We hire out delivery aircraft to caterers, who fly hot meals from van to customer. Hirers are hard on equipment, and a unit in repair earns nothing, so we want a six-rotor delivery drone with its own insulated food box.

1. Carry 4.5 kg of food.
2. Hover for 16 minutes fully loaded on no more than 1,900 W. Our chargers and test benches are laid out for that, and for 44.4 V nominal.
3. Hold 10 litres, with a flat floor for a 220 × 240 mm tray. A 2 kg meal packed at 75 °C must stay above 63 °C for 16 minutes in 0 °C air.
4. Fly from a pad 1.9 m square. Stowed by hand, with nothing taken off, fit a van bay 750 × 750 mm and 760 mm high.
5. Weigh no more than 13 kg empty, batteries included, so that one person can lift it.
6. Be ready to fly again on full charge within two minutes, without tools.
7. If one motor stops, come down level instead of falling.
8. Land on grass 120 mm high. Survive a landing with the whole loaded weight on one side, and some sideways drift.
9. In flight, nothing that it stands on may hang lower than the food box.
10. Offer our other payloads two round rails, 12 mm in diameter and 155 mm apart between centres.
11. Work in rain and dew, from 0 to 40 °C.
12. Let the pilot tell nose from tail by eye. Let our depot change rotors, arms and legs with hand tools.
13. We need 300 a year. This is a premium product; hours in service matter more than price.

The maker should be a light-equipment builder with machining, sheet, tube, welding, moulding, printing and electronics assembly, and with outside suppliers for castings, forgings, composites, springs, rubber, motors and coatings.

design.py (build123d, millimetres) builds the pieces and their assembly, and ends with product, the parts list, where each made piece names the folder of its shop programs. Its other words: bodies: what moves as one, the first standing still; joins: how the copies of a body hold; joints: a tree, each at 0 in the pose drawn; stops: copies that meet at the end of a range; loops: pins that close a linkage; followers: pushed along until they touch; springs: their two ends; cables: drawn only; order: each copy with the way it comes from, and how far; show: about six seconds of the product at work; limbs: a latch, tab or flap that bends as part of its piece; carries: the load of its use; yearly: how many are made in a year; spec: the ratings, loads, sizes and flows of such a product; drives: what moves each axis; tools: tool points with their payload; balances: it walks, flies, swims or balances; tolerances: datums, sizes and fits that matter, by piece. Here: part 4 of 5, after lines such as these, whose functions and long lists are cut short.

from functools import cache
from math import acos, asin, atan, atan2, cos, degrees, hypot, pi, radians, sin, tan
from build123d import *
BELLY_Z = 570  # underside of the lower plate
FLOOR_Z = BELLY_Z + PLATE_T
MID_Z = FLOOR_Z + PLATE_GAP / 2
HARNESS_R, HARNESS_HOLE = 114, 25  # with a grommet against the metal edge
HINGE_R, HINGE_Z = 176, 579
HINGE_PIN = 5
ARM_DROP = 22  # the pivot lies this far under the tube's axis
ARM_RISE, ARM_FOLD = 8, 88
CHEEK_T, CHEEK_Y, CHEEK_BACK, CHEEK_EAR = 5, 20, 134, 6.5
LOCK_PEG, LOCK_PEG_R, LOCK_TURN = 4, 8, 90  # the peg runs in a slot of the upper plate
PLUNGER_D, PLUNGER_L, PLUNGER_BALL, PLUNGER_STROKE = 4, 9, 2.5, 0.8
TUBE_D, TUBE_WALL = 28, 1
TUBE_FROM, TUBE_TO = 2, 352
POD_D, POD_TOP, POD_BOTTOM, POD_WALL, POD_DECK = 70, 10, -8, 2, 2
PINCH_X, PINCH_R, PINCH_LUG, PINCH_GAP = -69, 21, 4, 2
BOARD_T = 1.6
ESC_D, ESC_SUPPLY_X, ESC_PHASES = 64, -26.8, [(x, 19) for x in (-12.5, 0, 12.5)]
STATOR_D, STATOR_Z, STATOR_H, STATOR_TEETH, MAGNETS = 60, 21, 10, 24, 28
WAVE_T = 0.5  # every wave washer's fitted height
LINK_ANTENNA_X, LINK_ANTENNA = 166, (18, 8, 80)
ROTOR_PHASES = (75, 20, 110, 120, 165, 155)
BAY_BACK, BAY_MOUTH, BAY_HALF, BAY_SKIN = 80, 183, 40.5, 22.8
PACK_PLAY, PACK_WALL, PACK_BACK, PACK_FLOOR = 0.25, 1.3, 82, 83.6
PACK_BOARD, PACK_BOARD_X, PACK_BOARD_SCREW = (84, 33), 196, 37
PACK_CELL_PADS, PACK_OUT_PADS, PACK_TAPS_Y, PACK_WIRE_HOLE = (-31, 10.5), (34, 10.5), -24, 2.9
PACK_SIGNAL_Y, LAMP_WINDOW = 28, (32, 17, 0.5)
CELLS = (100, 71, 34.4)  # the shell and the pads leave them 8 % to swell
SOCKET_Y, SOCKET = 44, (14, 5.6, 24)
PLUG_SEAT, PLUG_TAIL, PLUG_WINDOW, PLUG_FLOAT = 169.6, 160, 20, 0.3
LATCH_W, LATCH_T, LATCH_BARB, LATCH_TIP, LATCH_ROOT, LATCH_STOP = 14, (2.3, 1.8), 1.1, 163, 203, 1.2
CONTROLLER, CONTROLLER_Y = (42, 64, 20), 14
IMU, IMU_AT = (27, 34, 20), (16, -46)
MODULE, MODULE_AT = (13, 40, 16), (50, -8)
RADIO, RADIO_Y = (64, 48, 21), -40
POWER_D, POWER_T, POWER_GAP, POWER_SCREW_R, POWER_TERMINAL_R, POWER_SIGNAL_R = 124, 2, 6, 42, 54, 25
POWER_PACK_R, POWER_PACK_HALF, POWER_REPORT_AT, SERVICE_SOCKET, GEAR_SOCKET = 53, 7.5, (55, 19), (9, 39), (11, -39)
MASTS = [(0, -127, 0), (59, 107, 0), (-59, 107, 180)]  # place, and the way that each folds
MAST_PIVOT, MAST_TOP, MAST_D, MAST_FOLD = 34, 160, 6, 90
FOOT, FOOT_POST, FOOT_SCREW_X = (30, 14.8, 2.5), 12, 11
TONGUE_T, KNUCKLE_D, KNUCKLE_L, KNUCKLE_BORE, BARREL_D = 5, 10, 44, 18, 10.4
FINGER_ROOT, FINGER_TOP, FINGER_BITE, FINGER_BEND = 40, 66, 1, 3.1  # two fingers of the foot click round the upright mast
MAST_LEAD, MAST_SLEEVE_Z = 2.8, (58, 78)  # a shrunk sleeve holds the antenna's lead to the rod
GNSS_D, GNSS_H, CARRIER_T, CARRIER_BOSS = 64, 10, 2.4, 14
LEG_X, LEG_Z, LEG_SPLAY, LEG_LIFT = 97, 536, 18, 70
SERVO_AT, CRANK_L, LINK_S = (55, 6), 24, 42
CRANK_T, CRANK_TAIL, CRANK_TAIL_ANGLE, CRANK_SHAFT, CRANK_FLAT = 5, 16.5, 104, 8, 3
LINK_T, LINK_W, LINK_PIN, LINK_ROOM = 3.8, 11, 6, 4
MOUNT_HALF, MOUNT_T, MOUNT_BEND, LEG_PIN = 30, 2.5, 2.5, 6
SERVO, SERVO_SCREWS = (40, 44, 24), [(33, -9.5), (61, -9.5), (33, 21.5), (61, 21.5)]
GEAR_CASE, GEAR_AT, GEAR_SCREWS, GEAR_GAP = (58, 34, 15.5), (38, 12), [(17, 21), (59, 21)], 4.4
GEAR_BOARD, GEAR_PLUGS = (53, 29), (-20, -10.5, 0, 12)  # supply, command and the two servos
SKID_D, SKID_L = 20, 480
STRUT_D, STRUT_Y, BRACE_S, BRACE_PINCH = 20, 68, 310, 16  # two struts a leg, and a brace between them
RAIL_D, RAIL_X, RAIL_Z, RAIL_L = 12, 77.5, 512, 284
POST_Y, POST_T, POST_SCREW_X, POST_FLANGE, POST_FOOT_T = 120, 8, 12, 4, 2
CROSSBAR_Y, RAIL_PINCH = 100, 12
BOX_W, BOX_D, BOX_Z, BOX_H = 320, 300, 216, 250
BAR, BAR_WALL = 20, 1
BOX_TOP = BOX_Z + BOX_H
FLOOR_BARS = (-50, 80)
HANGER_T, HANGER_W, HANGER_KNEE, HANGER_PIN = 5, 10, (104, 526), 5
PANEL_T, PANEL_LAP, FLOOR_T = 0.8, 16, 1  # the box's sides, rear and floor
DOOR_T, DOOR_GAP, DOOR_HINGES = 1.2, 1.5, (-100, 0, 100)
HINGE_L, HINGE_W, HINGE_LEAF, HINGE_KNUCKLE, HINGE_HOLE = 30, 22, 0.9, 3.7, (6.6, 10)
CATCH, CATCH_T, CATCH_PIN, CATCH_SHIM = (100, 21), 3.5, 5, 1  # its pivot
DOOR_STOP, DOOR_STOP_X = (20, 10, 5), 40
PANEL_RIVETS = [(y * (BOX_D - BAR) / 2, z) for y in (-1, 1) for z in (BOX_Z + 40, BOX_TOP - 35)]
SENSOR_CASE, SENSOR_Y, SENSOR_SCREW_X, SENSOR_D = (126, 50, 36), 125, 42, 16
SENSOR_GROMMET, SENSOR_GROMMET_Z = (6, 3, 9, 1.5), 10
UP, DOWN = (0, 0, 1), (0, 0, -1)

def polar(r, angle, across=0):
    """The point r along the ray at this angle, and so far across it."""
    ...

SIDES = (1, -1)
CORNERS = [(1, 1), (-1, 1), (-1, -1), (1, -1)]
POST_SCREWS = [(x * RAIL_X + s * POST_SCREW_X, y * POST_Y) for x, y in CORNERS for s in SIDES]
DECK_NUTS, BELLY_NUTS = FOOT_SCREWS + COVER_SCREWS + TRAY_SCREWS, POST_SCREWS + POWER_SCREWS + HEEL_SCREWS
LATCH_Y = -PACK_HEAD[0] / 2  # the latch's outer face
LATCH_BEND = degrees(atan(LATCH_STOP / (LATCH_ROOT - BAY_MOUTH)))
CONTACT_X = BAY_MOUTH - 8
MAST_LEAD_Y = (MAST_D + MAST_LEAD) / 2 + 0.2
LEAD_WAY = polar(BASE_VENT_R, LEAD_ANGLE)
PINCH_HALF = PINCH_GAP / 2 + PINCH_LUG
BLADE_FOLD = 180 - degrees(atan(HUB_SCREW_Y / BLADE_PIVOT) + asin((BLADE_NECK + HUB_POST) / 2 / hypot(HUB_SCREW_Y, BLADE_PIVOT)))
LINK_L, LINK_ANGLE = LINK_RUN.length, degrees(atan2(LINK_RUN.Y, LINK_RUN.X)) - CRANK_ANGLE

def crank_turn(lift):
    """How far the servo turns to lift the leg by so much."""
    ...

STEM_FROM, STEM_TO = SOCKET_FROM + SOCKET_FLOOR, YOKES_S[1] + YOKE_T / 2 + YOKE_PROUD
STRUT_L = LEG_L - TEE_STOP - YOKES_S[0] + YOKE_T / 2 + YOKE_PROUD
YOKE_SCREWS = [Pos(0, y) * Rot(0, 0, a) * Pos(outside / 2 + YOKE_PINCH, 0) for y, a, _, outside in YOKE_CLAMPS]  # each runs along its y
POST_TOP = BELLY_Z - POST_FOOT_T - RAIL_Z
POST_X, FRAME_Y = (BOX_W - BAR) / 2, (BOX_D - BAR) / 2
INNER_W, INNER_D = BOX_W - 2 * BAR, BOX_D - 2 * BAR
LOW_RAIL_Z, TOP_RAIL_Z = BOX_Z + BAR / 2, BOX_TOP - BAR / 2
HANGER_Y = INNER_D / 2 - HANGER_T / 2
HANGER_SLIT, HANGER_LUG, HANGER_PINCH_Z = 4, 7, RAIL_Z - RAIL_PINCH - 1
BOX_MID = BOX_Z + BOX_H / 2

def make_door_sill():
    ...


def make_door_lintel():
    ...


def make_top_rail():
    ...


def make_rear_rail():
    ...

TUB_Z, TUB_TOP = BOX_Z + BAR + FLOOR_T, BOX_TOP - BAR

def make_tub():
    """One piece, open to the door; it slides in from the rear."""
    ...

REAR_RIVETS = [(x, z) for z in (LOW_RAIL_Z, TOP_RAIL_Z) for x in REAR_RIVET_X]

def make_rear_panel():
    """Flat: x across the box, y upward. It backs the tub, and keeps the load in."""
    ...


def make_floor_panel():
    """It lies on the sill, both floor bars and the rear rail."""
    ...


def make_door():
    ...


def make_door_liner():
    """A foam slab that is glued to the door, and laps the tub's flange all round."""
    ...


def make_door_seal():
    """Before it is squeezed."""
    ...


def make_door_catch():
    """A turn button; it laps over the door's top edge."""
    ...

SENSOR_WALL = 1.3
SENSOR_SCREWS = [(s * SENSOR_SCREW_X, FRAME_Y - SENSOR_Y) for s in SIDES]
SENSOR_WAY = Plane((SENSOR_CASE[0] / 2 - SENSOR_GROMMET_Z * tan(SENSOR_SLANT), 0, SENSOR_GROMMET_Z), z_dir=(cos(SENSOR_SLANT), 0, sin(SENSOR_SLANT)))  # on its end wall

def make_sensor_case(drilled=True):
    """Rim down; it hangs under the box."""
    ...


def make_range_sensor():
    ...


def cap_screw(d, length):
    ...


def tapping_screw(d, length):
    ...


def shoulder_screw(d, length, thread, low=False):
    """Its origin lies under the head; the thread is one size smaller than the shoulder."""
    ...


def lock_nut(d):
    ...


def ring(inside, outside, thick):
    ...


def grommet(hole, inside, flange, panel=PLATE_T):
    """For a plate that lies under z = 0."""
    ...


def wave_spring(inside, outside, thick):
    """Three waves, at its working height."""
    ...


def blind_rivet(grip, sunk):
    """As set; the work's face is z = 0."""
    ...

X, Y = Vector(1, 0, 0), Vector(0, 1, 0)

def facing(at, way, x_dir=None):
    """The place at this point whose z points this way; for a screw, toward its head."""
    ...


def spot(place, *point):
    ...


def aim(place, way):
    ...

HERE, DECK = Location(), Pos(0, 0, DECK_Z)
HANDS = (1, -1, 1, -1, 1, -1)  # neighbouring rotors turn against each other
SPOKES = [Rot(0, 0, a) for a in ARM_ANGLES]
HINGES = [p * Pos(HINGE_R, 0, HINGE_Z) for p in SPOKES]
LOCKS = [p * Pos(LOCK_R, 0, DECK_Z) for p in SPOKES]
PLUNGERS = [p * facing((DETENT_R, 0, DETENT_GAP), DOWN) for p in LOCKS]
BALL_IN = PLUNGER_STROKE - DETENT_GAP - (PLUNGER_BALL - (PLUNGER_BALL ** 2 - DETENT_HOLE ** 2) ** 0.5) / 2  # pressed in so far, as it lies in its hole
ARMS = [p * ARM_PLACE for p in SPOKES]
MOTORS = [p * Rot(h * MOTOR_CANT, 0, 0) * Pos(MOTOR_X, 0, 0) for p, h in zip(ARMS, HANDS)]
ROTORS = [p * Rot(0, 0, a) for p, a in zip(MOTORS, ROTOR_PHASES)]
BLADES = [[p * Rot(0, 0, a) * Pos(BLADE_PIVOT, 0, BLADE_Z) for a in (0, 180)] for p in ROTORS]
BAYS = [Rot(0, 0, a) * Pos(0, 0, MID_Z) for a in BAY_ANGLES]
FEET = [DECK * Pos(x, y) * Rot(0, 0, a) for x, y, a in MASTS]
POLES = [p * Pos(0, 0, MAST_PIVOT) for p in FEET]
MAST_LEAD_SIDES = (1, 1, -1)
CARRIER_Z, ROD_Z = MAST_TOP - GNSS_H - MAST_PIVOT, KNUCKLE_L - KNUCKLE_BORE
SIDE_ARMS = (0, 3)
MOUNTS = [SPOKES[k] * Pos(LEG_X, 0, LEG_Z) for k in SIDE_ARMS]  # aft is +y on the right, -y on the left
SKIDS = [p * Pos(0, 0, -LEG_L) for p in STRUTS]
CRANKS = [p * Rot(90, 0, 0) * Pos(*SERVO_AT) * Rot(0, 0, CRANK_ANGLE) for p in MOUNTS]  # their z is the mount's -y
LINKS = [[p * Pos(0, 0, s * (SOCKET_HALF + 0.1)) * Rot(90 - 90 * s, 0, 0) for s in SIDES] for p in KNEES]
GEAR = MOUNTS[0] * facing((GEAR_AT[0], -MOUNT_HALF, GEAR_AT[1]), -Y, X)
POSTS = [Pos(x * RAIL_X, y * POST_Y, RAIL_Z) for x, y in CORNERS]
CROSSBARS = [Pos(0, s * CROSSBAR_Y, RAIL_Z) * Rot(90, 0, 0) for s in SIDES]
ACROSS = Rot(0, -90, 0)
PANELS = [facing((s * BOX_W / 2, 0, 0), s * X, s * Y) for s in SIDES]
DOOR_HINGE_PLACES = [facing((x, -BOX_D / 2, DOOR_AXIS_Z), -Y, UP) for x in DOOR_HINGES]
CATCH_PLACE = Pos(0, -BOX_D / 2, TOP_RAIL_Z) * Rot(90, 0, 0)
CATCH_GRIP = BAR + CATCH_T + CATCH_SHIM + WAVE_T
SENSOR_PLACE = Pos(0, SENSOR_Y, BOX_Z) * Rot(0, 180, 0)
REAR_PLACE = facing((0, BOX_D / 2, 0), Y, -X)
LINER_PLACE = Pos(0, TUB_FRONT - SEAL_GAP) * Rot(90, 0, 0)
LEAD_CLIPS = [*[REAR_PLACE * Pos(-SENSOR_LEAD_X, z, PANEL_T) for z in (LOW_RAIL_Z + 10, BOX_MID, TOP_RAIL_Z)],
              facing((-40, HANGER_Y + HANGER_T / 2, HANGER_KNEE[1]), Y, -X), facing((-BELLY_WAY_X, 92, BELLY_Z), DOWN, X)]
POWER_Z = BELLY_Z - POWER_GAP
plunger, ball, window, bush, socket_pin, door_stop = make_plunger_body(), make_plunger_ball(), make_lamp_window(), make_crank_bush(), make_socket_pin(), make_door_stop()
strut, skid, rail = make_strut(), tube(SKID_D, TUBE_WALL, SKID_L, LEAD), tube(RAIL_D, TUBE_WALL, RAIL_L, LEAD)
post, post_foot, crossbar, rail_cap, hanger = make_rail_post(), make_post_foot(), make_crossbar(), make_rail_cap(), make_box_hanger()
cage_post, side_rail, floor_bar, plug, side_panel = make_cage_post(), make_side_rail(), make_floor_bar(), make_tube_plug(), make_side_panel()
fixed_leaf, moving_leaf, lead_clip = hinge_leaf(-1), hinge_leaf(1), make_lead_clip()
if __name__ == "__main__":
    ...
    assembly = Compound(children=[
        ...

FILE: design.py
        *[facing((x, y, RAIL_Z + POST_TOP - POST_FLANGE), DOWN) * cap_screw(3, 10) for x, y in POST_SCREWS],  # Post screw
        *[p * facing((-PINCH_HALF, 0, -RAIL_PINCH), -X) * cap_screw(3, 10) for p in POSTS],  # Post clamp screw
        *[facing((s * RAIL_X, -RAIL_L / 2, RAIL_Z), Y) * rail for s in SIDES],  # Payload rail
        *[facing((x * RAIL_X, y * RAIL_L / 2, RAIL_Z), y * Y) * rail_cap for x, y in CORNERS],  # Rail cap
        *[p * crossbar for p in CROSSBARS],  # Crossbar
        *[p * facing((s * (RAIL_X + RAIL_PINCH), -PINCH_HALF, 0), -Y) * cap_screw(3, 16) for p in CROSSBARS for s in SIDES],  # Crossbar screw
        *[p * facing((s * (RAIL_X + RAIL_PINCH), PINCH_HALF, 0), Y) * lock_nut(3) for p in CROSSBARS for s in SIDES],  # Crossbar nut
        *[Pos(0, s * HANGER_Y) * hanger for s in SIDES],  # Box hanger
        *[facing((x * (RAIL_X - HANGER_LUG), y * HANGER_Y, HANGER_PINCH_Z), -x * X) * cap_screw(2.5, 16) for x, y in CORNERS],  # Hanger clamp screw
        *[facing((x * POST_X, y * BOX_D / 2, TOP_RAIL_Z), y * Y) * shoulder_screw(HANGER_PIN, BAR, HANGER_T) for x, y in CORNERS],  # Hanger bolt

        *[Pos(x * POST_X, y * FRAME_Y, BOX_MID) * Rot(0, 0, 90 - 90 * x) * cage_post for x, y in CORNERS],  # Cage post
        Pos(0, FRAME_Y, TOP_RAIL_Z) * ACROSS * make_top_rail(),  # Top rail-1
        Pos(0, -FRAME_Y, TOP_RAIL_Z) * ACROSS * make_door_lintel(),  # Door lintel-1
        Pos(0, -FRAME_Y, LOW_RAIL_Z) * ACROSS * make_door_sill(),  # Door sill-1
        Pos(0, FRAME_Y, LOW_RAIL_Z) * ACROSS * make_rear_rail(),  # Rear rail-1
        *[Pos(s * POST_X, 0, LOW_RAIL_Z) * Rot(90, 0, 0) * side_rail for s in SIDES],  # Side rail
        *[Pos(s * DOOR_STOP_X, DOOR_T + (DOOR_STOP[1] - BOX_D) / 2, TUB_TOP) * door_stop for s in SIDES],  # Door stop
        *[facing((-INNER_W / 2, y, LOW_RAIL_Z), X) * floor_bar for y in FLOOR_BARS],  # Floor bar
        *[facing((x * POST_X, y * FRAME_Y, z), way, X) * plug for z, way in ((BOX_TOP, UP), (BOX_Z, DOWN)) for x, y in CORNERS],  # Tube plug
        Pos(0, 0, BOX_Z + BAR) * make_floor_panel(),  # Floor panel-1
        HERE * make_tub(),  # Tub-1
        REAR_PLACE * make_rear_panel(),  # Rear panel-1
        *[REAR_PLACE * Pos(x, z, PANEL_T) * blind_rivet(PANEL_T + BAR_WALL, False) for x, z in REAR_RIVETS],  # Rear rivet
        *[p * side_panel for p in PANELS],  # Side panel
        *[p * Pos(y, z, PANEL_T) * blind_rivet(PANEL_T + BAR_WALL, False) for p in PANELS for y, z in PANEL_RIVETS],  # Panel rivet
        Pos(0, DOOR_T - BOX_D / 2) * Rot(90, 0, 0) * make_door(),  # Door-1
        LINER_PLACE * make_door_liner(),  # Door liner-1
        LINER_PLACE * make_door_seal(),  # Door seal-1
        *[p * fixed_leaf for p in DOOR_HINGE_PLACES],  # Hinge fixed leaf
        *[p * moving_leaf for p in DOOR_HINGE_PLACES],  # Hinge moving leaf
        *[p * Pos(-HINGE_HOLE[0], s * HINGE_HOLE[1], HINGE_LEAF) * blind_rivet(HINGE_LEAF + BAR_WALL, True) for p in DOOR_HINGE_PLACES for s in SIDES],  # Sill rivet
        *[p * Pos(HINGE_HOLE[0], s * HINGE_HOLE[1], HINGE_LEAF) * blind_rivet(HINGE_LEAF + DOOR_T, True) for p in DOOR_HINGE_PLACES for s in SIDES],  # Door rivet
        CATCH_PLACE * make_door_catch(),  # Door catch-1
        CATCH_PLACE * Pos(0, 0, CATCH_T) * ring(5.3, 10, CATCH_SHIM),  # Catch shim-1
        CATCH_PLACE * Pos(0, 0, CATCH_T + CATCH_SHIM) * wave_spring(5.2, 9, 0.15),  # Catch washer-1
        CATCH_PLACE * Pos(0, 0, CATCH_T + CATCH_SHIM + WAVE_T) * shoulder_screw(CATCH_PIN, CATCH_GRIP, 7),  # Catch screw-1
        CATCH_PLACE * facing((0, 0, -BAR), DOWN) * lock_nut(4),  # Catch nut-1
        SENSOR_PLACE * make_sensor_case(),  # Sensor case-1
        SENSOR_PLACE * Pos(0, 0, SENSOR_CASE[2] - SENSOR_WALL) * make_range_sensor(),  # Range sensor-1
        *[SENSOR_PLACE * Pos(x, y, 2.5) * tapping_screw(2.9, 9.5) for x, y in SENSOR_SCREWS],  # Sensor screw
        SENSOR_PLACE * SENSOR_WAY.location * grommet(*SENSOR_GROMMET),  # Sensor grommet-1
        *[p * lead_clip for p in LEAD_CLIPS],  # Lead clip
    ])


# ---------------------------------------------------------------- the product

def one(name, k=0):
    return f"{name}-{k + 1}"


def some(name, count, k=0):
    """The k-th set of so many copies."""
    return [one(name, k * count + i) for i in range(count)]


def made(name, material, finish, **more):
    return {name: {"folder": name.lower().replace(" ", "_"), "material": material, "finish": finish, **more}}


def bought(name, what, finish=None, material=None, grams=None, **more):
    given = {"bought": what, "finish": finish, "material": material, "grams": grams, **more}
    return {name: {key: value for key, value in given.items() if value}}


def screws(what, *names):
    return {name: {"bought": what, "finish": "blackened steel"} for name in names}


def pivots(d, length, thread, *names, kind="shoulder screw"):
    pitch = {4: 0.5, 5: 0.7, 6: 0.8}[d]
    return {name: {"bought": f"{kind} {d} x {length}, M{d - 1} x {thread}, 12.9", "material": "steel", "finish": "zinc steel",
                   "threads": [{"male": True, "d": d - 1, "pitch": pitch, "from": [0, 0, -length], "to": [0, 0, -length - thread]}]} for name in names}


def waves(size, *names):
    return {name: {"bought": f"wave spring washer {size} at {WAVE_T} high, 0.9 free", "material": "stainless spring steel", "finish": "stainless steel", "flexible": True} for name in names}


def carbon(name, d, length, grams, work="cut"):
    return bought(name, f"carbon fibre tube {d} x {d - 2}, {length:.0f} long, bought {work}", "#1c1d20 plastic", "carbon fibre", grams)


NYLON, STAINLESS = "PA6-GF30", "stainless steel 303"
ALU, ALU_HARD, ALU_TUBE = "aluminium 6061-T6", "aluminium 7075-T6", "aluminium 6063-T6"
BLACK, RED, ANODISED, GREY = "#202124 plastic", "#d3202c plastic", "#25262a anodised", "#47494d paint"
MOTOR = "frameless brushless outrunner motor 6010, 130 KV, 44.4 V 900 W"
RETRACT = "retract servo, metal case and gears, 7.4 V, 3.2 N m, 180 deg"
PLUNGER = "ball plunger M4 x 9, slot, steel, 4 to 9 N"
BUTT_HINGE = "butt hinge 30 x 22 x 0.9, stainless, 2 holes a leaf"

PIECES = {
    **made("Lower plate", ALU, ANODISED), **made("Upper plate", ALU, ANODISED), **made("Hinge cheek", ALU_HARD, ANODISED),
    **made("Arm lock", NYLON, RED), **made("Battery bay", "PC-ABS V0", BLACK), **made("Pack shell", "PC-ABS V0", BLACK), **made("Pack face", "PC-ABS V0", "#3a3c40 plastic"),
    **made("Pack button", "silicone", "#9a9da2 plastic"), **made("Lamp window", "PC", "clear"), **made("Cell stop", "PC V0", BLACK), **made("Pack board", "FR4", "green"), **made("Top cover", "ASA", "#2c2d31 plastic"),
    **made("Deck tray", "PA12", BLACK), **made("Power board", "FR4", "black"), **made("Lower cover", "PC-ABS V0", BLACK),
    **made("Mast foot", NYLON, BLACK), **made("Mast knuckle", NYLON, BLACK), **made("Antenna carrier", NYLON, BLACK),
    **made("Root sleeve", NYLON, BLACK), **made("Motor pod", NYLON, BLACK), "Front motor pod": {"folder": "motor_pod", "material": NYLON, "finish": RED},
    **made("Speed controller", "FR4", "black"), **made("Thermal pad", "silicone", "grey plastic"), **made("Pod cover", ALU, ANODISED), **made("Lamp lens", "PC", "clear"),
    **made("Motor base", ALU, ANODISED), **made("Motor bell", ALU, ANODISED), **made("Motor shaft", STAINLESS, "stainless steel"),
    **made("Propeller hub", ALU_HARD, ANODISED), **made("Hub plate", ALU_HARD, ANODISED),
    **made("Anticlockwise blade", NYLON, BLACK), **made("Clockwise blade", NYLON, BLACK), **made("Collar", NYLON, BLACK),
    **made("Right leg mount", "aluminium 5052-H32", ANODISED), **made("Left leg mount", "aluminium 5052-H32", ANODISED),
    **made("Drive crank", ALU_HARD, ANODISED), **made("Idle crank", ALU_HARD, ANODISED), **made("Crank bridge", ALU_HARD, ANODISED),
    **made("Leg link", ALU_HARD, ANODISED), **made("Strut socket", ALU, ANODISED), **made("Tee half", NYLON, BLACK), **made("Skid cap", "rubber EPDM", "black rubber"),
    **made("Upper yoke", ALU_HARD, ANODISED), **made("Lower yoke", ALU_HARD, ANODISED), **made("Strut brace", NYLON, BLACK), **made("Gear case", "PA12", BLACK), **made("Gear board", "FR4", "black"),
    **made("Post foot", ALU_HARD, ANODISED), **made("Rail post", ALU, ANODISED), **made("Rail cap", "rubber EPDM", "black rubber"), **made("Crossbar", NYLON, BLACK),
    **made("Box hanger", ALU, GREY), **made("Cage post", ALU_TUBE, GREY), **made("Top rail", ALU_TUBE, GREY),
    **made("Door sill", ALU_TUBE, GREY), **made("Door lintel", ALU_TUBE, GREY),
    **made("Rear rail", ALU_TUBE, GREY), **made("Side rail", ALU_TUBE, GREY), **made("Floor bar", ALU_TUBE, GREY), **made("Door stop", ALU_TUBE, GREY),
    **made("Floor panel", "ASA", "#333437 plastic"), **made("Tub", "foam", "#333437 plastic"), **made("Rear panel", "ASA", "#3d3f42 plastic"),
    **made("Side panel", "ASA", "#3d3f42 plastic"), **made("Door", "ASA", "#3d3f42 plastic"), **made("Door liner", "foam", "#333437 plastic"),
    **made("Door catch", "PA12", BLACK), **made("Sensor case", "ASA", "#b9bbbe plastic"),

    **carbon("Arm tube", TUBE_D, TUBE_TO - TUBE_FROM, 46, "cut, drilled and notched"), **carbon("Leg stem", TUBE_D, STEM_TO - STEM_FROM, 17, "cut, drilled and notched"),
    **carbon("Strut", STRUT_D, STRUT_L, 41, "cut and drilled"), **carbon("Skid", SKID_D, SKID_L, 44),
    **carbon("Payload rail", RAIL_D, RAIL_L, 15), **carbon("Mast rod", MAST_D, CARRIER_Z - CARRIER_T - ROD_Z, 2.3),
    **bought("Stator", MOTOR, "copper", "copper", 88), **bought("Magnet ring", MOTOR, "steel", "steel", 48),
    **bought("Bearing outer ring", "BEARING 688"), **bought("Bearing inner ring", "BEARING 688"),
    **bought("Shim", "shim ring 8 x 10.5 x 0.5", "steel", "steel", 0.15), **bought("Shaft clip", "DIN6799 6"), **bought("Socket clip", "DIN6799 5"),
    **bought("Socket pin", "clevis pin 6 x 45 with a groove for DIN6799 5, stainless", "stainless steel", "stainless steel", 11),
    **bought("Crank bush", "flanged plain bush 10 x 12 x 3.5, flange 18, plastic", "grey plastic", "PA6", 0.4),
    **bought("Rail bush", "flanged plain bush 12 x 14 x 9, flange 20, plastic", "grey plastic", "PA6", 0.77),
    **bought("Motor sleeve", "flanged compression limiter for M3, 3.2 x 5 x 2, flange 9 x 0.8, knurled, stainless", "stainless steel", "stainless steel", 0.53),
    **bought("Lock plunger", PLUNGER, "blackened steel", "mild steel", 0.67, threads=[{"male": True, "d": PLUNGER_D, "pitch": 0.7, "from": [0, 0, -PLUNGER_L], "to": [0, 0, 0]}]),
    **bought("Lock ball", PLUNGER, "steel", "hardened steel", 0.064),
    **bought("Hinge washer", "rubber washer 5.2 x 13 x 2.5, 60 Shore A", "black rubber", "rubber", 0.35),
    **bought("Servo case", RETRACT, "aluminium", "aluminium", 98), **bought("Servo shaft", RETRACT, "steel", "steel", 8),
    **bought("Leg spring", "stainless extension spring 0.8 x 9, 46 coils, with a long wire leg, 205 free, 0.14 N/mm", "stainless steel", "stainless steel", 10),
    **bought("Cell block", "lithium polymer cell block 6S, 22.2 V 4.5 Ah, with thermistor", "aluminium", "lithium polymer", 515),
    **bought("Cell pad", "self-adhesive foam tape 75 x 3, flame-retardant, 64 long", BLACK, "foam", 1.4),
    **bought("Edge pad", "self-adhesive foam tape 30 x 1.6, flame-retardant, 28 long", BLACK, "foam", 0.14),
    **bought("Pack socket", "polarised battery blade socket, keyed, 2 contacts of 65 A and 3 for signals", BLACK, "PBT", 5),
    **bought("Bay connector", "polarised battery blade plug, keyed, floating, 2 contacts of 65 A and 3 for signals", BLACK, "PBT", 6),
    **bought("Flight controller", "flight controller with inertial unit and barometer, 9 V 5 W", "#8d9094 paint", "aluminium", 66),
    **bought("Inertial unit", "inertial measuring unit, CAN, 9 V 1 W", "#8d9094 paint", "aluminium", 40),
    **bought("Power module", "power module 18 V to 9 V, 3 A", "#8d9094 paint", "aluminium", 24),
    **bought("Bus hub", "CAN bus hub, 9 V", "#8d9094 paint", "aluminium", 14),
    **bought("Radio unit", "2.4 GHz control and video radio, 9 V 7 W", "#8d9094 paint", "aluminium", 70),
    **bought("Status lamp", "status lamp module, 9 V 1 W", BLACK, "PC", 12),
    **bought("Satellite antenna", "satellite receiver with compass, CAN, 9 V 0.5 W", "#eeeeea plastic", "ASA", 45),
    **bought("Link antenna", "2.4 GHz blade antenna with M3 insert", BLACK, "ASA", 11, threads=[{"male": False, "d": 3, "pitch": 0.5, "from": [0, 0, 0], "to": [0, 0, -8]}]),
    **bought("Range sensor", "laser range sensor 12 m, CAN, 9 V 0.5 W", "#b9bbbe plastic", "PC", 11), **bought("Fan", "axial fan 30 x 30 x 7, 9 V 0.6 W", BLACK, "PBT", 6),
    **bought("Hinge fixed leaf", BUTT_HINGE, "blackened steel", "stainless steel", 3.7), **bought("Hinge moving leaf", BUTT_HINGE, "blackened steel", "stainless steel", 2.7),
    **bought("Tube plug", "tube end plug for tube 20 x 20 x 1", BLACK, "LDPE", 1.6),
    **bought("Panel rivet", "blind rivet 2.4 x 5, dome, aluminium, grip 1 to 3", "aluminium", "aluminium", 0.1, set=True),
    **bought("Rear rivet", "blind rivet 2.4 x 5, dome, aluminium, grip 1 to 3", "aluminium", "aluminium", 0.1, set=True),
    **bought("Sill rivet", "blind rivet 2.4 x 5, countersunk, aluminium, grip 1 to 3", "aluminium", "aluminium", 0.1, set=True),
    **bought("Door rivet", "blind rivet 2.4 x 5, countersunk, aluminium, grip 1 to 3", "aluminium", "aluminium", 0.1, set=True),
    **bought("Power board spacer", "spacer sleeve 3.2 x 6 x 6, nylon", BLACK, "PA6", 0.1), **bought("Gear board spacer", "spacer sleeve 2.7 x 5 x 4.4, nylon", BLACK, "PA6", 0.1),
    **bought("Leg spacer", "spacer sleeve 6.2 x 10 x 10, nylon", BLACK, "PA6", 0.5), **bought("Blade washer", "plastic washer M8, 8.2 x 14 x 1, nylon", "white plastic", "PA6", 0.12),
    **bought("Blade shim", "shim ring 8 x 14 x 0.1", "steel", "steel", 0.08), **screws("CLINCH M3", "Lower plate nut", "Upper plate nut"),
    **bought("Harness grommet", "rubber grommet for a 25 mm hole, 25 x 19, 1.5 mm panel", "black rubber", "rubber", 2.8, flexible=True),
    **bought("Lead grommet", "rubber grommet for a 20 mm hole, 20 x 15, 1.5 mm panel", "black rubber", "rubber", 1.7, flexible=True),
    **bought("Root grommet", "rubber grommet for a 10 mm hole, 10 x 6, 1.5 mm panel", "black rubber", "rubber", 0.6, flexible=True),
    **bought("Sensor grommet", "rubber grommet for a 6 mm hole, 6 x 3, 1.5 mm panel", "black rubber", "rubber", 0.3, flexible=True),
    **bought("Door seal", "self-adhesive sealing strip 6 x 6, soft skinned PU foam, food grade, 900 long", BLACK, "foam", 3),
    **bought("Mast sleeve", "elastomer heat-shrink tube 12 / 4, adhesive-lined, 20 long", BLACK, "rubber", 0.3),
    **bought("Lead clip", "self-adhesive cable clip 14 x 10 for 3 mm cable, nylon", BLACK, "PA6", 0.25),
    **waves("4.2 x 8 x 0.15, 40 N", "Lock washer"), **waves("8.2 x 10.6 x 0.15, 15 N", "Bearing wave washer"), **waves("8.2 x 13 x 0.2, 35 N", "Blade wave washer"), **waves("5.2 x 9 x 0.15, 35 N", "Catch washer"),
    **screws("ISO7089 M5", "Catch shim"), **pivots(CATCH_PIN, round(CATCH_GRIP), 7, "Catch screw"),
    **pivots(HINGE_PIN, 45, 7, "Arm pivot"), **pivots(LEG_PIN, 60, 9, "Leg pivot"), **pivots(4, 12, 7, "Lock screw"), **screws("ISO7380 M4x8", "Blade screw"),
    **pivots(LINK_PIN, LINK_ROOM, CRANK_T, "Crank pivot", "Crank pin", kind="low-head shoulder screw"), **pivots(HANGER_PIN, BAR, HANGER_T, "Hanger bolt"), **bought("Crank stop", "ISO2338 4x8", "steel"),
    **screws("ISO4762 M2.5x5", "Servo screw"), **screws("ISO4762 M2.5x8", "Upper cheek screw"), **screws("ISO4762 M2.5x10", "Lower cheek screw"),
    **screws("ISO4762 M2.5x12", "Yoke screw"), **screws("ISO4762 M2.5x16", "Hanger clamp screw"), **screws("ISO4762 M2.5x18", "Gear case screw"), **screws("ISO4762 M3x6", "Tray screw", "Cover screw", "Foot screw", "Pod key screw", "Mount screw"),
    **screws("ISO4762 M3x8", "Motor screw"), **screws("ISO4762 M3x10", "Post screw", "Post clamp screw"),
    **screws("ISO4762 M3x12", "Power board screw", "Socket screw", "Tee screw"), **screws("ISO4762 M3x16", "Pod clamp screw", "Hub screw", "Collar screw", "Crossbar screw", "Brace screw"),
    **screws("ISO4762 M3x20", "Mast pivot"), **screws("ISO4762 M3x35", "Root bolt"),
    **screws("TAPPING 2.2x6.5", "Pack screw"), **screws("TAPPING 2.2x9.5", "Pod screw"), **screws("TAPPING 2.9x13", "Fan screw"),
    **screws("TAPPING 2.9x9.5", "Upper bay screw", "Lower bay screw", "Sensor screw"),
    **screws("ISO10511 M3", "Lock nut", "Mast nut", "Root nut", "Pod clamp nut", "Brace nut", "Tee nut", "Crossbar nut"), **screws("ISO10511 M4", "Arm pivot nut", "Catch nut"), **screws("ISO7040 M5", "Leg pivot nut"),
}

BODIES, JOINTS, JOINS, STOPS, LOOPS, LIMBS, FOLLOWERS, DRIVES = {"frame": ["Lower plate-1"]}, [], [], [], [], [], [], []
PODS = some("Motor pod", 4) + some("Front motor pod", 2)
BLADE_COPIES = [some("Anticlockwise blade" if h > 0 else "Clockwise blade", 2, k // 2) for k, h in enumerate(HANDS)]
LEG_NAMES = ("right", "left")
MOUNT_COPIES = ("Right leg mount-1", "Left leg mount-1")
ACROSS_ARM = [90 - a for a in ROTOR_PHASES]  # turns each propeller square to its arm, for folding
DOOR_OPEN = 180 + 2 * degrees(atan((HINGE_KNUCKLE / 2 - HINGE_LEAF) / (HINGE_W / 2)))
CRANK_TURN = crank_turn(LEG_LIFT)


def hinge(name, on, copies, place, at, axis, **more):
    BODIES[name] = copies
    JOINTS.append({"name": name, "type": "hinge", "on": on, "moves": name, "at": spot(place, *at), "axis": aim(place, axis), **more})


def stop(joint, at, *between):
    STOPS.append({"joint": joint, "at": at, "between": list(between)})


def each(k, *names):
    return [one(name, k) for name in names]


for k in range(6):
    n = k + 1
    arm = [PODS[k], *each(k, "Root sleeve", "Root grommet", "Arm tube", "Root bolt", "Root nut", "Pod clamp screw", "Pod clamp nut", "Pod key screw", "Speed controller", "Thermal pad", "Pod cover", "Lamp lens", "Motor base", "Stator"),
           *some("Hinge washer", 2, k), *some("Pod screw", 3, k), *some("Motor sleeve", 4, k), *some("Motor screw", 4, k), *some("Bearing outer ring", 2, k)]
    if k in SIDE_ARMS:
        arm += each(k // 3, "Collar", "Collar screw", "Link antenna")
        JOINS.append([one("Collar", k // 3), one("Arm tube", k), "clamp"])
    hinge(f"lock {n}", "frame", each(k, "Arm lock", "Lock plunger"), LOCKS[k], (0, 0, 0), UP, range=[0, LOCK_TURN], holds_by=each(k, "Lock washer", "Arm lock"))
    BODIES[f"detent {n}"] = each(k, "Lock ball")
    JOINTS.append({"name": f"detent {n}", "type": "slide", "on": f"lock {n}", "moves": f"detent {n}", "at": spot(PLUNGERS[k], 0, 0, 0), "axis": UP, "range": [-BALL_IN, PLUNGER_STROKE - BALL_IN]})
    FOLLOWERS.append({"joint": f"detent {n}", "between": [one("Lock ball", k), "Upper plate-1"], "toward": -1})
    hinge(f"arm {n}", "frame", arm, HINGES[k], (0, 0, 0), Y, range=[0, ARM_FOLD], holds_by=each(k, "Arm lock", "Root sleeve"), after={f"lock {n}": LOCK_TURN, f"rotor {n}": ACROSS_ARM[k]})
    hinge(f"rotor {n}", f"arm {n}", each(k, "Motor bell", "Magnet ring", "Motor shaft", "Bearing wave washer", "Shim", "Shaft clip", "Propeller hub", "Hub plate")
          + [c for name in ("Bearing inner ring", "Hub screw", "Blade screw", "Blade washer", "Blade shim", "Blade wave washer") for c in some(name, 2, k)], ROTORS[k], (0, 0, STATOR_Z), UP)
    for i, blade in enumerate(BLADE_COPIES[k]):
        name = f"blade {n}{'ab'[i]}"
        hinge(name, f"rotor {n}", [blade], BLADES[k][i], (0, 0, 0), UP, range=[-BLADE_FOLD, BLADE_FOLD], holds_by=[one("Blade shim", 2 * k + i), blade])
        for s in SIDES:
            stop(name, s * BLADE_FOLD, blade, one("Propeller hub", k))
    stop(f"arm {n}", 0, one("Root sleeve", k), "Upper plate-1")
    stop(f"arm {n}", ARM_FOLD, one("Root sleeve", k), "Lower plate-1")
    for at in (0, LOCK_TURN):
        stop(f"lock {n}", at, one("Arm lock", k), "Upper plate-1")
    DRIVES.append({"joint": f"rotor {n}", "by": each(k, "Stator", "Magnet ring"), "rated": 0.9, "peak": 1.5, "speed": 31200, "brake": False})
    JOINS += [[*each(k, "Arm tube", "Root sleeve"), "glue"], [PODS[k], one("Arm tube", k), "clamp"], [*each(k, "Lamp lens", "Pod cover"), "glue"],
              [*each(k, "Stator", "Motor base"), "glue"], [*each(k, "Magnet ring", "Motor bell"), "glue"], [*each(k, "Motor shaft", "Motor bell"), "press"],
              [*each(k, "Shaft clip", "Motor shaft"), "snap"], *[[c, one("Motor base", k), "press"] for c in some("Bearing outer ring", 2, k)],
              *[[c, PODS[k], "press"] for c in some("Motor sleeve", 4, k)], [*each(k, "Root grommet", "Root sleeve"), "snap"], *[[c, one("Root sleeve", k), "glue"] for c in some("Hinge washer", 2, k)],
              [*each(k, "Pack face", "Pack shell"), "weld"],  # ultrasonically, on a ridge that melts away and isn't drawn
              [*each(k, "Cell block", "Pack shell"), "glue"], *[[c, one("Cell block", k), "glue"] for c in some("Cell pad", 2, k) + some("Edge pad", 3, k)],
              [*each(k, "Lamp window", "Pack face"), "glue"], [*each(k, "Bay connector", "Battery bay"), "snap"]]
    BODIES[f"pack {n}"] = each(k, "Pack shell", "Pack face", "Lamp window", "Pack socket", "Cell block", "Cell stop", "Pack board", "Pack button") + some("Pack screw", 2, k) + some("Cell pad", 2, k) + some("Edge pad", 3, k)
    JOINTS.append({"name": f"pack {n}", "type": "slide", "on": "frame", "moves": f"pack {n}", "at": spot(BAYS[k], BAY_MOUTH, 0, 0), "axis": aim(BAYS[k], X),
                   "range": [0, BAY_MOUTH - PACK_BACK + 5], "comes_out": True, "after": {f"latch {n}": LATCH_BEND}})
    LIMBS.append({"name": f"latch {n}", "of": one("Pack face", k), "box": [[LATCH_TIP - 1, LATCH_Y - 3, -LATCH_W / 2 - 1], [LATCH_ROOT, LATCH_Y + 3, LATCH_W / 2 + 1]],
                  "at": spot(BAYS[k], LATCH_ROOT, LATCH_Y + LATCH_T[0] / 2, 0), "axis": [0, 0, -1], "range": [0, LATCH_BEND]})

for k in range(3):
    name = f"mast {k + 1}"
    hinge(name, "frame", each(k, "Mast knuckle", "Mast rod", "Mast sleeve", "Antenna carrier", "Satellite antenna"), POLES[k], (0, 0, 0), Y, range=[0, MAST_FOLD], holds_by=each(k, "Mast foot", "Mast knuckle"))
    for s, finger in zip(SIDES, "ab"):
        LIMBS.append({"name": f"{name} finger {finger}", "of": one("Mast foot", k), "box": [[-FOOT_POST, min(s, s * FOOT[1]), FINGER_ROOT + 0.5], [FOOT_POST, max(s, s * FOOT[1]), FINGER_TOP + 1]],
                      "at": spot(FEET[k], 0, s * (BARREL_D + FOOT[1]) / 4, FINGER_ROOT + 0.5), "axis": aim(FEET[k], -s * X), "range": [0, FINGER_BEND]})
        FOLLOWERS.append({"joint": f"{name} finger {finger}", "between": [f"{name} finger {finger}", one("Mast knuckle", k)], "toward": -1})
    for at in (0, MAST_FOLD):
        stop(name, at, *each(k, "Mast knuckle", "Mast foot"))
    JOINS += [[*each(k, a, b), "glue"] for a, b in (("Mast rod", "Mast knuckle"), ("Mast sleeve", "Mast rod"), ("Mast rod", "Antenna carrier"), ("Satellite antenna", "Antenna carrier"))]

for k, side in enumerate(LEG_NAMES):
    hinge(f"{side} leg", "frame", [*each(k, "Strut socket", "Socket screw", "Socket pin", "Socket clip", "Leg stem", "Upper yoke", "Lower yoke", "Strut brace", "Skid"),
                                   *some("Yoke screw", 6, k), *some("Strut", 2, k), *some("Brace screw", 3, k), *some("Brace nut", 3, k),
                                   *some("Tee half", 4, k), *some("Tee screw", 4, k), *some("Tee nut", 4, k), *some("Skid cap", 2, k)], MOUNTS[k], (0, 0, 0), -Y)
    hinge(f"{side} crank", "frame", each(k, "Drive crank", "Idle crank", "Crank bridge", "Crank pivot", "Servo shaft") + some("Crank pin", 2, k), CRANKS[k], (0, 0, 0), UP, range=[0, CRANK_TURN])
    for i, place in enumerate(LINKS[k]):
        name = f"{side} link {i + 1}"
        hinge(name, f"{side} crank", [one("Leg link", 2 * k + i)], place, (0, 0, LINK_T / 2), UP)
        LOOPS.append({"between": [name, f"{side} leg"], "at": spot(place, LINK_L, 0, LINK_T / 2), "axis": aim(place, UP)})
    for crank, pin in zip(each(k, "Drive crank", "Idle crank"), some("Crank stop", 2, k)):
        stop(f"{side} crank", 0, crank, pin)
    DRIVES.append({"joint": f"{side} crank", "by": each(k, "Servo case", "Servo shaft"), "rated": 2.4, "peak": 3.2, "speed": 60, "brake": False})
    JOINS += [[*each(k, "Crank bridge", c), "press"] for c in ("Drive crank", "Idle crank")]
    JOINS += [[c, MOUNT_COPIES[k], "press"] for c in (one("Crank bush", k), *some("Crank stop", 2, k), *some("Rail bush", 2, k))] + [[*each(k, "Socket clip", "Socket pin"), "snap"]]
    JOINS += [[c, one("Leg stem", k), "clamp"] for c in each(k, "Strut socket", "Upper yoke", "Lower yoke")] + [[cap, one("Skid", k), "press"] for cap in some("Skid cap", 2, k)]
    for i in (2 * k, 2 * k + 1):
        JOINS += [[c, one("Strut", i), "clamp"] for c in each(k, "Upper yoke", "Lower yoke", "Strut brace") + some("Tee half", 2, i)] + [[c, one("Skid", k), "glue"] for c in some("Tee half", 2, i)]

hinge("catch", "frame", ["Door catch-1"], CATCH_PLACE, (0, 0, 0), UP, holds_by=["Catch shim-1", "Door catch-1"])
hinge("door", "frame", ["Door-1", "Door liner-1", "Door seal-1", *some("Hinge moving leaf", 3), *some("Door rivet", 6)], DOOR_HINGE_PLACES[1], (0, 0, HINGE_KNUCKLE / 2), -Y,
      range=[0, DOOR_OPEN], holds_by="hand", after={"catch": 180})
stop("door", 0, "Door-1", "Door stop-1")
stop("door", DOOR_OPEN, "Hinge moving leaf-2", "Hinge fixed leaf-2")

for i, (x, y) in enumerate(CORNERS):
    rail_copy, post_copy = one("Payload rail", x < 0), one("Cage post", i)
    JOINS += [[c, rail_copy, "clamp"] for c in (one("Rail post", i), one("Crossbar", y < 0), one("Box hanger", y < 0))] + [[one("Rail cap", i), rail_copy, "press"]]
    JOINS += [[post_copy, c, "weld"] for c in (*(("Door lintel-1", "Door sill-1") if y < 0 else ("Top rail-1", "Rear rail-1")), one("Side rail", x < 0))]
    JOINS += [[one("Tube plug", i + j), post_copy, "press"] for j in (0, 4)] + [[one("Floor bar", y > 0), one("Side rail", x < 0), "weld"]]
JOINS += [[c, "Lower plate-1", "press"] for c in some("Lower plate nut", len(BELLY_NUTS))] + [[c, "Upper plate-1", "press"] for c in some("Upper plate nut", len(DECK_NUTS))]
JOINS += [[c, "Lower plate-1", "snap"] for c in (*some("Harness grommet", 6), "Lead grommet-1")] + [["Lead grommet-2", "Upper plate-1", "snap"]]
JOINS += [[a, b, "glue"] for a, b in (  # the cased units stand on adhesive foam tape, which isn't drawn
    ("Flight controller-1", "Deck tray-1"), ("Inertial unit-1", "Deck tray-1"), ("Inertial unit-2", "Deck tray-1"), ("Bus hub-1", "Upper plate-1"), ("Power module-1", "Upper plate-1"),
    ("Radio unit-1", "Lower plate-1"), ("Status lamp-1", "Lower plate-1"), ("Range sensor-1", "Sensor case-1"), ("Door liner-1", "Door-1"), ("Door seal-1", "Door liner-1"),
    ("Tub-1", "Floor panel-1"), ("Tub-1", "Rear panel-1"), ("Floor panel-1", "Door sill-1"), ("Floor panel-1", "Rear rail-1"),
    *zip(some("Lead clip", 5), ["Rear panel-1"] * 3 + ["Box hanger-1", "Lower plate-1"]))]
JOINS += [["Lower cover-1", "Lower plate-1", "snap"], ["Sensor grommet-1", "Sensor case-1", "snap"], *[[c, "Door lintel-1", "weld"] for c in some("Door stop", 2)]]


def put(copies, way=None, travel=60, place=HERE):
    step = {"put": [copies] if isinstance(copies, str) else copies}
    return step if way is None else {**step, "from": aim(place, way), "travel": travel}


def group(name, *steps):
    return {"group": name, "steps": list(steps)}


def arm_steps(k):
    """Motor, propeller and arm are each built aside."""
    m, a, n = MOTORS[k], ARMS[k], k + 1
    bearings = [[one(name, 2 * k + i) for name in ("Bearing outer ring", "Bearing inner ring")] for i in (0, 1)]
    link_antenna = [put(one("Collar", k // 3), X, 220, a)] if k in SIDE_ARMS else []
    return [
        group(f"bell {n}", put(one("Motor bell", k)), put(one("Magnet ring", k), DOWN, 30, m), put(one("Motor shaft", k), UP, 45, m), put(one("Bearing wave washer", k), DOWN, 40, m)),
        group(f"motor {n}", put(one("Motor base", k)), put(bearings[0], DOWN, 15, m), put(bearings[1], UP, 15, m), put(one("Stator", k), UP, 30, m), put(f"@bell {n}", UP, 40, m),
              put(one("Shim", k), DOWN, 10, m), put(one("Shaft clip", k), -X, 50, ROTORS[k])),
        group(f"propeller {n}", put(one("Propeller hub", k)), put(some("Blade washer", 2, k), UP, 15, m), put(BLADE_COPIES[k], UP, 25, m), put(some("Blade shim", 2, k), UP, 15, m),
              put(some("Blade wave washer", 2, k), UP, 15, m), put(one("Hub plate", k), UP, 15, m), put(some("Blade screw", 2, k), UP, 20, m)),
        group(f"arm {n}", put(one("Root sleeve", k)), put(one("Root grommet", k), -X, 20, a), *[put(one("Hinge washer", 2 * k + i), s * Y, 10, a) for i, s in enumerate(SIDES)],
              put(one("Arm tube", k), X, 50, a), put(one("Root bolt", k), Y, 50, a), put(one("Root nut", k), -Y, 15, a), *link_antenna,
              put(PODS[k], X, 40, a), put(one("Pod clamp screw", k), Y, 50, m), put(one("Pod clamp nut", k), -Y, 40, m),
              put(one("Pod key screw", k), HANDS[k] * Y, 30, m), put(some("Motor sleeve", 4, k), DOWN, 30, m), put(f"@motor {n}", UP, 30, m),
              put(some("Motor screw", 4, k), DOWN, 45, m), put(one("Speed controller", k), DOWN, 30, m), put(one("Thermal pad", k), DOWN, 30, m), put(one("Pod cover", k), DOWN, 30, m),
              put(some("Pod screw", 3, k), DOWN, 30, m), put(one("Lamp lens", k), DOWN, 30, m),
              *([put(one("Link antenna", k // 3), DOWN, 40, a), put(one("Collar screw", k // 3), UP, 40, a)] if link_antenna else []))]


def pack_steps(k):
    b, n = BAYS[k], k + 1
    return [
        group(f"bay {n}", put(one("Battery bay", k)), put(one("Bay connector", k), X, 30, b)),
        group(f"face {n}", put(one("Pack face", k)), put(each(k, "Lamp window", "Pack button"), -X, 50, b), put(one("Pack board", k), -X, 50, b), put(some("Pack screw", 2, k), -X, 50, b)),
        group(f"cells {n}", put(one("Cell block", k)), *[put(pad, way, 10, b) for pad, way in zip(some("Cell pad", 2, k) + some("Edge pad", 3, k), (UP, DOWN, Y, -Y, X))]),
        group(f"pack {n}", put(one("Pack shell", k)), put(f"@cells {n}", X, 115, b), put(each(k, "Pack socket", "Cell stop"), X, 25, b), put(f"@face {n}", X, 30, b))]


def leg_steps(k, aft):
    """The linkage is built aside, and goes up into the mount."""
    m, t, side, halves = MOUNTS[k], SKIDS[k], LEG_NAMES[k], some("Tee half", 4, k)
    cranks = ("Idle crank", "Drive crank")[::aft]
    steps = [group(f"{side} crank {i + 1}", put(one(cranks[i], k)), put(one("Leg link", 2 * k + i), s * Y, 15, m), put(one("Crank pin", 2 * k + i), s * Y, 20, m)) for i, s in enumerate(SIDES)]
    return steps + [
        group(f"{side} linkage", put(one("Crank bridge", k)), put(f"@{side} crank 1", -Y, 25, m), put(f"@{side} crank 2", Y, 25, m)),
        group(f"{side} strut", put(one("Skid", k)), put(halves[1::2], -X, 40, t), put(some("Strut", 2, k), X, 40, t), put(halves[::2], X, 40, t), put(some("Tee screw", 4, k), X, 40, t),
              put(some("Tee nut", 4, k), -X, 30, t), put(one("Skid cap", 2 * k), Y, 30, t), put(one("Skid cap", 2 * k + 1), -Y, 30, t),
              put(one("Strut brace", k), UP, 240, t), put(one("Lower yoke", k), UP, 90, t), put(one("Upper yoke", k), UP, 20, t), put(one("Leg stem", k), UP, 90, t),
              *[put(some("Yoke screw", 6, k)[i::3], -Y, 30, t * place) for i, place in enumerate(YOKE_SCREWS)],
              put(some("Brace screw", 3, k)[:2], -X, 30, t), put(some("Brace nut", 3, k)[:2], X, 15, t)),
        put(f"@{side} linkage", DOWN, 90),
        put(one("Crank pivot", k), -Y, 30), put(each(k, "Servo case", "Servo shaft"), Y, 60), put(some("Servo screw", 4, k), Y, 70),
        put(one("Strut socket", k), DOWN, 90, t), put(some("Leg spacer", 2, k), -X, 40, m), put(one("Leg pivot", k), -Y, 110), put(one("Leg pivot nut", k), Y, 30),
        put(f"@{side} strut", DOWN, 70, t), put(one("Socket pin", k), -Y, 60), put(one("Socket clip", k), -X, 30, t), put(one("Socket screw", k), -Y, 50, m), {"put": [one("Leg spring", k)], "in_place": "opened"},
        put(some("Brace screw", 3, k)[2], -X, 30, t), put(some("Brace nut", 3, k)[2], X, 15, t)]


# Every screw that ends in tapped metal or a clinch nut goes in with medium thread locker.
ORDER = [
    *[step for k in range(6) for step in arm_steps(k) + pack_steps(k)],
    *[group(f"mast {k + 1}", put(one("Mast foot", k)), put(one("Mast knuckle", k), UP, 45), put(one("Mast pivot", k), -Y, 30, FEET[k]), put(one("Mast nut", k), Y, 15, FEET[k])) for k in range(3)],
    group("top cover", put("Top cover-1"), put("Fan-1", DOWN, 45), put(some("Fan screw", 2), DOWN, 50)),
    group("sensor", put("Sensor case-1"), put("Sensor grommet-1", UP, 10, SENSOR_PLACE * SENSOR_WAY.location), put("Range sensor-1", UP, 60)),
    group("liner", put("Door liner-1"), put("Door seal-1", Y, 10)),

    group("cage", put("Side rail-1"), put(some("Floor bar", 2), -X, 20), put("Side rail-2", -X, 20), put(["Cage post-1", "Cage post-2"], Y, 30), put(["Cage post-3", "Cage post-4"], -Y, 30),
          put(["Rear rail-1", "Top rail-1"], Y, 40), put(["Door sill-1", "Door lintel-1"], -Y, 40), put(some("Door stop", 2), DOWN, 20),
          put(some("Tube plug", 4), UP, 20), put(some("Tube plug", 4, 1), DOWN, 20),
          put("Floor panel-1", Y, 310), put("Tub-1", Y, 300), put("Rear panel-1", Y, 20), put(some("Rear rivet", 6), Y, 15), put("Side panel-1", X, 20), put("Side panel-2", -X, 20),
          put(some("Panel rivet", 4), X, 15), put(some("Panel rivet", 4, 1), -X, 15), put("@liner", -Y, 40), put("Door-1", -Y, 20),
          *[put(each(k, "Hinge fixed leaf", "Hinge moving leaf"), -Y, 15) for k in range(3)], put(some("Sill rivet", 6) + some("Door rivet", 6), -Y, 15),
          put("Door catch-1", -Y, 15), put("Catch shim-1", -Y, 20), put("Catch washer-1", -Y, 20), put("Catch screw-1", -Y, 45), put("Catch nut-1", Y, 15), put("@sensor", DOWN, 30), put(some("Sensor screw", 2), DOWN, 70)),

    group("upper plate", put("Upper plate-1"), put(some("Upper plate nut", len(DECK_NUTS)), DOWN, 10), put("Lead grommet-2", UP, 15),
          put(some("Arm lock", 6), UP, 25), put(some("Lock washer", 6), UP, 20), put(some("Lock screw", 6), UP, 35), put(some("Lock nut", 6), DOWN, 15),
          *[put(each(k, "Lock plunger", "Lock ball"), UP, 25) for k in range(6)]),
    *[group(f"{side} mount", put(MOUNT_COPIES[k]), put(one("Crank bush", k), -Y, 12), *[put(one("Crank stop", 2 * k + i), s * Y, 12) for i, s in enumerate(SIDES)],
            *[put(one("Rail bush", 2 * k + i), s * Y, 12, MOUNTS[k]) for i, s in enumerate(SIDES)]) for k, side in enumerate(LEG_NAMES)],
    group("rails", put("Crossbar-1"), put(some("Payload rail", 2), -Y, 280), *[put(f"@{side} mount", -Y, 230) for side in LEG_NAMES], put("Crossbar-2", -Y, 60), put(some("Rail post", 2), Y, 40), put(some("Rail post", 2, 1), -Y, 40)),

    put("Lower plate-1"), put(some("Lower plate nut", len(BELLY_NUTS)), UP, 10), put([*some("Harness grommet", 6), "Lead grommet-1"], UP, 15),
    put("Radio unit-1", UP, 20), put(some("Hinge cheek", 12), UP, 20), put("@upper plate", UP, 100), put(some("Upper cheek screw", 24), UP, 25),
    put([*some("Post foot", 4), "Status lamp-1"], DOWN, 20), put([c for k in range(6) if k not in SIDE_ARMS for c in some("Lower cheek screw", 4, k)], DOWN, 70),
    *[step for k in range(6) for step in (put(f"@arm {k + 1}", DOWN, 120), put(one("Arm pivot", k), Y, 60, SPOKES[k]), put(one("Arm pivot nut", k), -Y, 25, SPOKES[k]))],
    *[put(f"@bay {k + 1}", X, 120, BAYS[k]) for k in range(6)], put(some("Lower bay screw", 12), DOWN, 20), put(some("Upper bay screw", 12), UP, 25),
    put(["Deck tray-1", "Bus hub-1", "Power module-1"], UP, 25), put(some("Tray screw", 4), UP, 30), put(["Flight controller-1", *some("Inertial unit", 2)], UP, 30),
    put("@top cover", UP), put(some("Cover screw", 4), UP, 50), *[put(f"@mast {k + 1}", UP, 50) for k in range(3)], put(some("Foot screw", 6), UP, 90),
    put(some("Mast rod", 3), UP, 30), put(some("Mast sleeve", 3), UP, 70), put(some("Antenna carrier", 3), UP, 25), put(some("Satellite antenna", 3), UP, 15),
    put(some("Power board spacer", 4), DOWN, 10), put("Power board-1", DOWN), put(some("Power board screw", 4), DOWN), put("Lower cover-1", DOWN),
    put("@rails", DOWN, 80), put([*some("Post screw", 8), *some("Mount screw", 4), *[c for k in SIDE_ARMS for c in some("Lower cheek screw", 4, k)]], DOWN, 90),
    put(some("Post clamp screw", 4), -X, 25), put(some("Crossbar screw", 4), DOWN, 30), put(some("Crossbar nut", 4), UP, 12),
    *leg_steps(0, 1), *leg_steps(1, -1),
    put(some("Gear board spacer", 2), -Y, 20), put("Gear board-1", -Y, 20), put("Gear case-1", -Y, 30), put(some("Gear case screw", 2), -Y, 30),
    put("Box hanger-1", Y, 40), put("Box hanger-2", -Y, 40), put(some("Rail cap", 2), Y, 20), put(some("Rail cap", 2, 1), -Y, 20),
    put(["Hanger clamp screw-1", "Hanger clamp screw-4"], -X, 25), put(["Hanger clamp screw-2", "Hanger clamp screw-3"], X, 25),
    put("@cage", DOWN, 480), put(some("Hanger bolt", 2), Y, 40), put(some("Hanger bolt", 2, 1), -Y, 40), put(some("Lead clip", 4), Y, 15), put("Lead clip-5", DOWN, 15),
    *[step for k in range(6) for step in (put(f"@propeller {k + 1}", UP, 30, MOTORS[k]), put(some("Hub screw", 2, k), UP, 30, MOTORS[k]), put(f"@pack {k + 1}", X, 120, BAYS[k]))],
]


def lead(d, finish, *runs):
    """runs: (body, place, (point, direction), ...), one after the other."""
    return {"d": d, "finish": finish, "through": [[body, spot(place, *at), aim(place, way)] for body, place, *stations in runs for at, way in stations]}


# Supply rails
#   44.4 V, 43 A in loaded hover and 122 A at most: three pairs of packs in series, each pack with a cut-off, a bypass diode and a 70 A fuse, joined on the power board.
#     One button starts them all: the power board calls each pack over its signal contacts, lets only pairs within 0.5 V of each other close,
#     and tells the flight controller the charge, heat and current of each.
#     A harness runs to each speed controller, which holds its motor to 21 A and has a 30 A fuse.
#     On the power board its cores part to two terminals and a signal socket; it is drawn as one cable
#   18 V, 2 A: the power board's first converter; the power module alone.
#   18 V, 5 A: its second converter; the gear board, and the spare outlet behind a 2 A fuse.
#   9 V, 3 A: the power module; flight controller, inertial units, satellite antennas, radio and fan.
#     Status lamp and range sensor each have a 0.5 A resettable fuse on the power board, and the controller's second CAN bus to themselves.
#   7.4 V, 5 A: the gear board's converter; both servos.
# Each motor hangs on its own speed controller by three leads, long enough to be soldered outside the pod. It has no brake or encoder, and the stop is a radio command.
SHEATH, PLUS, ORANGE = "black rubber", "#c8202a plastic", "#e0661c plastic"
POWER_FACE, ESC_FACE = POWER_Z - POWER_T, POD_BOTTOM + BOARD_T
# From the lower cover to the grommet that grips it, a harness has 146 of free length in a bow; the folded arm needs 132.
HARNESS_BOW = (((74, 0, POWER_FACE - 4.5), (1, 0, -0.4)), ((93, 0, 552), X), ((HARNESS_R, 0, BELLY_Z + 1), (0.1, 0, 1)), ((113, 0, 592), (0.1, 0.1, 1)),
               ((132, 4, 611), (1, 0.1, 0.1)), ((147, 4, 607), (1, -0.1, -0.7)))
CABLES = []
for k in range(6):
    arm, pack, beside = f"arm {k + 1}", f"pack {k + 1}", SPOKES[(k + 1) % 6]
    CABLES += [
        lead(6.5, SHEATH, ("frame", SPOKES[k], ((POWER_PACK_R - 3, 0, POWER_FACE - 3.3), X), *HARNESS_BOW),
             (arm, ARMS[k], ((TUBE_FROM - 1, 0, 0), X), ((120, 0, 0), X), ((TUBE_TO - 20, 0, 0), X)),
             (arm, MOTORS[k], ((-POD_D / 2 - 6, 0, 0), X), ((ESC_SUPPLY_X + 2, 0, ESC_FACE + 3.5), (3, 0, -1)))),
        lead(3, SHEATH, (pack, BAYS[k], ((PACK_FLOOR + CELLS[0], PACK_TAPS_Y, 0), X), ((PACK_BOARD_X, PACK_TAPS_Y, 0), X))),
        lead(1.2, SHEATH, (pack, BAYS[k], ((CONTACT_X + SOCKET[0], SOCKET_Y, 0), X), ((PACK_BOARD_X - 3.2, PACK_BOARD_SCREW + 3, 0), -Y), ((PACK_BOARD_X - 2, PACK_SIGNAL_Y + 2, 0), -Y))),
        lead(1.6, SHEATH, ("frame", BAYS[k], ((PLUG_TAIL, SOCKET_Y + 2, 0), -X)),
             ("frame", beside, ((150, -CHEEK_Y, MID_Z), (-1, 2.2, 0)), ((134, -9, MID_Z - 5), (-2, 0.4, -1.1)), ((HARNESS_R + 5, -4.5, BELLY_Z + 1), (-1, 0, -1.6)),
              ((98, -9, POWER_FACE - 1.5), (-1, -0.1, 0)), ((76, -10, POWER_FACE - 1.5), -X), ((*polar(POWER_REPORT_AT[0] + 2, -POWER_REPORT_AT[1]), POWER_FACE - 1.5), (-1, -0.1, 0))))]
    for i, (x, y) in enumerate(ESC_PHASES):
        u, v = (a + b for a, b in zip(LEAD_WAY, polar(1.55, 210 + 120 * i)))
        CABLES.append(lead(2.6, SHEATH, (arm, MOTORS[k], ((u, v, STATOR_Z - 3), DOWN), ((u, v, POD_TOP - POD_DECK), DOWN), ((7 + 3 * i, v + 11, -1.5), (i - 2, 4, 0)),
                                         ((0.8 * x + 1.5, 8, -1), (i - 2, 4, 0)), ((x, y, ESC_FACE + 1.4), (0, 4, -1)))))
    for s, colour, middle in ((1, PLUS, ((134, -6, MID_Z + 1), (-2, 0.6, -1.1))), (-1, SHEATH, ((133, 1, MID_Z - 7), (-2, 1.2, -0.8)))):
        (cell_y, cell_z), (out_y, out_z) = PACK_CELL_PADS, PACK_OUT_PADS
        CABLES += [lead(3.6, colour, ("frame", BAYS[k], ((PLUG_TAIL, SOCKET_Y + 2, 4 * s), -X)),
                        ("frame", beside, ((150, -CHEEK_Y, MID_Z + 4 * s), (-1, 2.2, 0)), middle, ((HARNESS_R, -s * 5.4, BELLY_Z + 1), (-1, 0, -1.4)),
                         ((88, -s * 6.5, POWER_FACE - 2.5), -X), ((POWER_PACK_R + 4, -s * POWER_PACK_HALF, POWER_FACE - 2.5), -X))),
                   lead(3.6, colour, (pack, BAYS[k], ((PACK_FLOOR + CELLS[0], cell_y, s * cell_z), X), ((PACK_BOARD_X, cell_y, s * cell_z), X))),
                   lead(3.6, colour, (pack, BAYS[k], ((CONTACT_X + SOCKET[0], out_y + 8, s * out_z), (1, -1, 0)), ((PACK_BOARD_X, out_y + 1, s * out_z), (1, -1, 0))))]
for k, s in zip(SIDE_ARMS, SIDES):  # a link antenna's lead crosses the hinge on its axis
    CABLES.append(lead(1.6, SHEATH, ("frame", SPOKES[k], ((RADIO[0] / 2, s * (RADIO_Y + 12), FLOOR_Z + 14), X), ((84, -s * 4, MID_Z + 10), X), ((128, -s * 8, MID_Z + 10), (4, -s, 0)),
                                     ((151, -s * CHEEK_Y, MID_Z + 8), (1, -s * 1.5, -0.3)), ((163, -s * 29, MID_Z - 3), (0.6, -s * 0.3, -1)), ((HINGE_R - 5, -s * 33, HINGE_Z + 2), (1, 0, -0.7))),
                       (f"arm {k + 1}", ARMS[k], ((8, -s * 33, 1 - ARM_DROP), (1, 0, 0.3)), ((50, -s * 22, -4), (6, s, 1)), ((105, -s * 15, -2), X),
                        ((LINK_ANTENNA_X - LINK_ANTENNA[0] / 2, -s * PINCH_R, -11), X))))
for k, s in enumerate(MAST_LEAD_SIDES):
    down_the_mast = (f"mast {k + 1}", POLES[k], ((0, s * GNSS_D / 2, CARRIER_Z + 4), s * Y), ((0, s * (GNSS_D / 2 + 10), CARRIER_Z - 6), DOWN), ((0, s * 26, CARRIER_Z - 17), -s * Y),
                     *[((0, s * MAST_LEAD_Y, z), DOWN) for z in reversed(MAST_SLEEVE_Z)], ((0, s * 7.6, KNUCKLE_L), (0, s * 0.15, -1)))
    x = MASTS[k][0] / MASTS[1][0]
    to_the_controller = (((x * 56, 118.5, 58), (-x * 0.2, 0.1, -1)), ((x * 49, 120, 32), (-x, 0, -2)), ((x * 36, 112, 7), (-x * 0.4, -1, -1)), ((x * 34, 95, 2.4), -Y), ((x * 29, 78, 3), (-x * 0.6, -1, 0.1)), ((x * 16, 58, 9.5), (-x * 0.2, -1, 0.3)), ((x * 15, 46, 11), -Y))
    to_the_hub = (((3, -116, 58), (0.25, 0.1, -1)), ((10, -118.5, 30), (1, 0, -4)), ((16, -109, 8), (0.5, 2, -0.8)), ((38, -74, 5), (1, 1.6, 0)), ((MODULE_AT[0], MODULE_AT[1] - MODULE[1] / 2, 8), Y))
    CABLES.append(lead(MAST_LEAD, SHEATH, down_the_mast, ("frame", DECK, *(to_the_controller if k else to_the_hub))))
for s in SIDES:
    CABLES += [lead(3, SHEATH, ("frame", DECK, ((s * 12, IMU_AT[1] + IMU[1] / 2, 12), Y), ((s * 12, CONTROLLER_Y - CONTROLLER[1] / 2, 12), Y))),
               lead(3, SHEATH, ("frame", DECK, ((s * CONTROLLER[0] / 2, 0, 10), s * X), ((s * (MODULE_AT[0] - MODULE[0] / 2), 0, 10), s * X)))]
GEAR_ENDS = [spot(GEAR, x, 1 - GEAR_BOARD[1] / 2, GEAR_GAP + BOARD_T + 2) for x in GEAR_PLUGS]
SERVO_END = LEG_X + SERVO_AT[0] + 12 - SERVO[0]


def to_servo(s):
    return ((s * 74, -22, 534), Y), ((s * 76, 38, 535), (s * 0.3, 1, 0)), ((s * SERVO_END, 70, LEG_Z + SERVO_AT[1]), s * X)
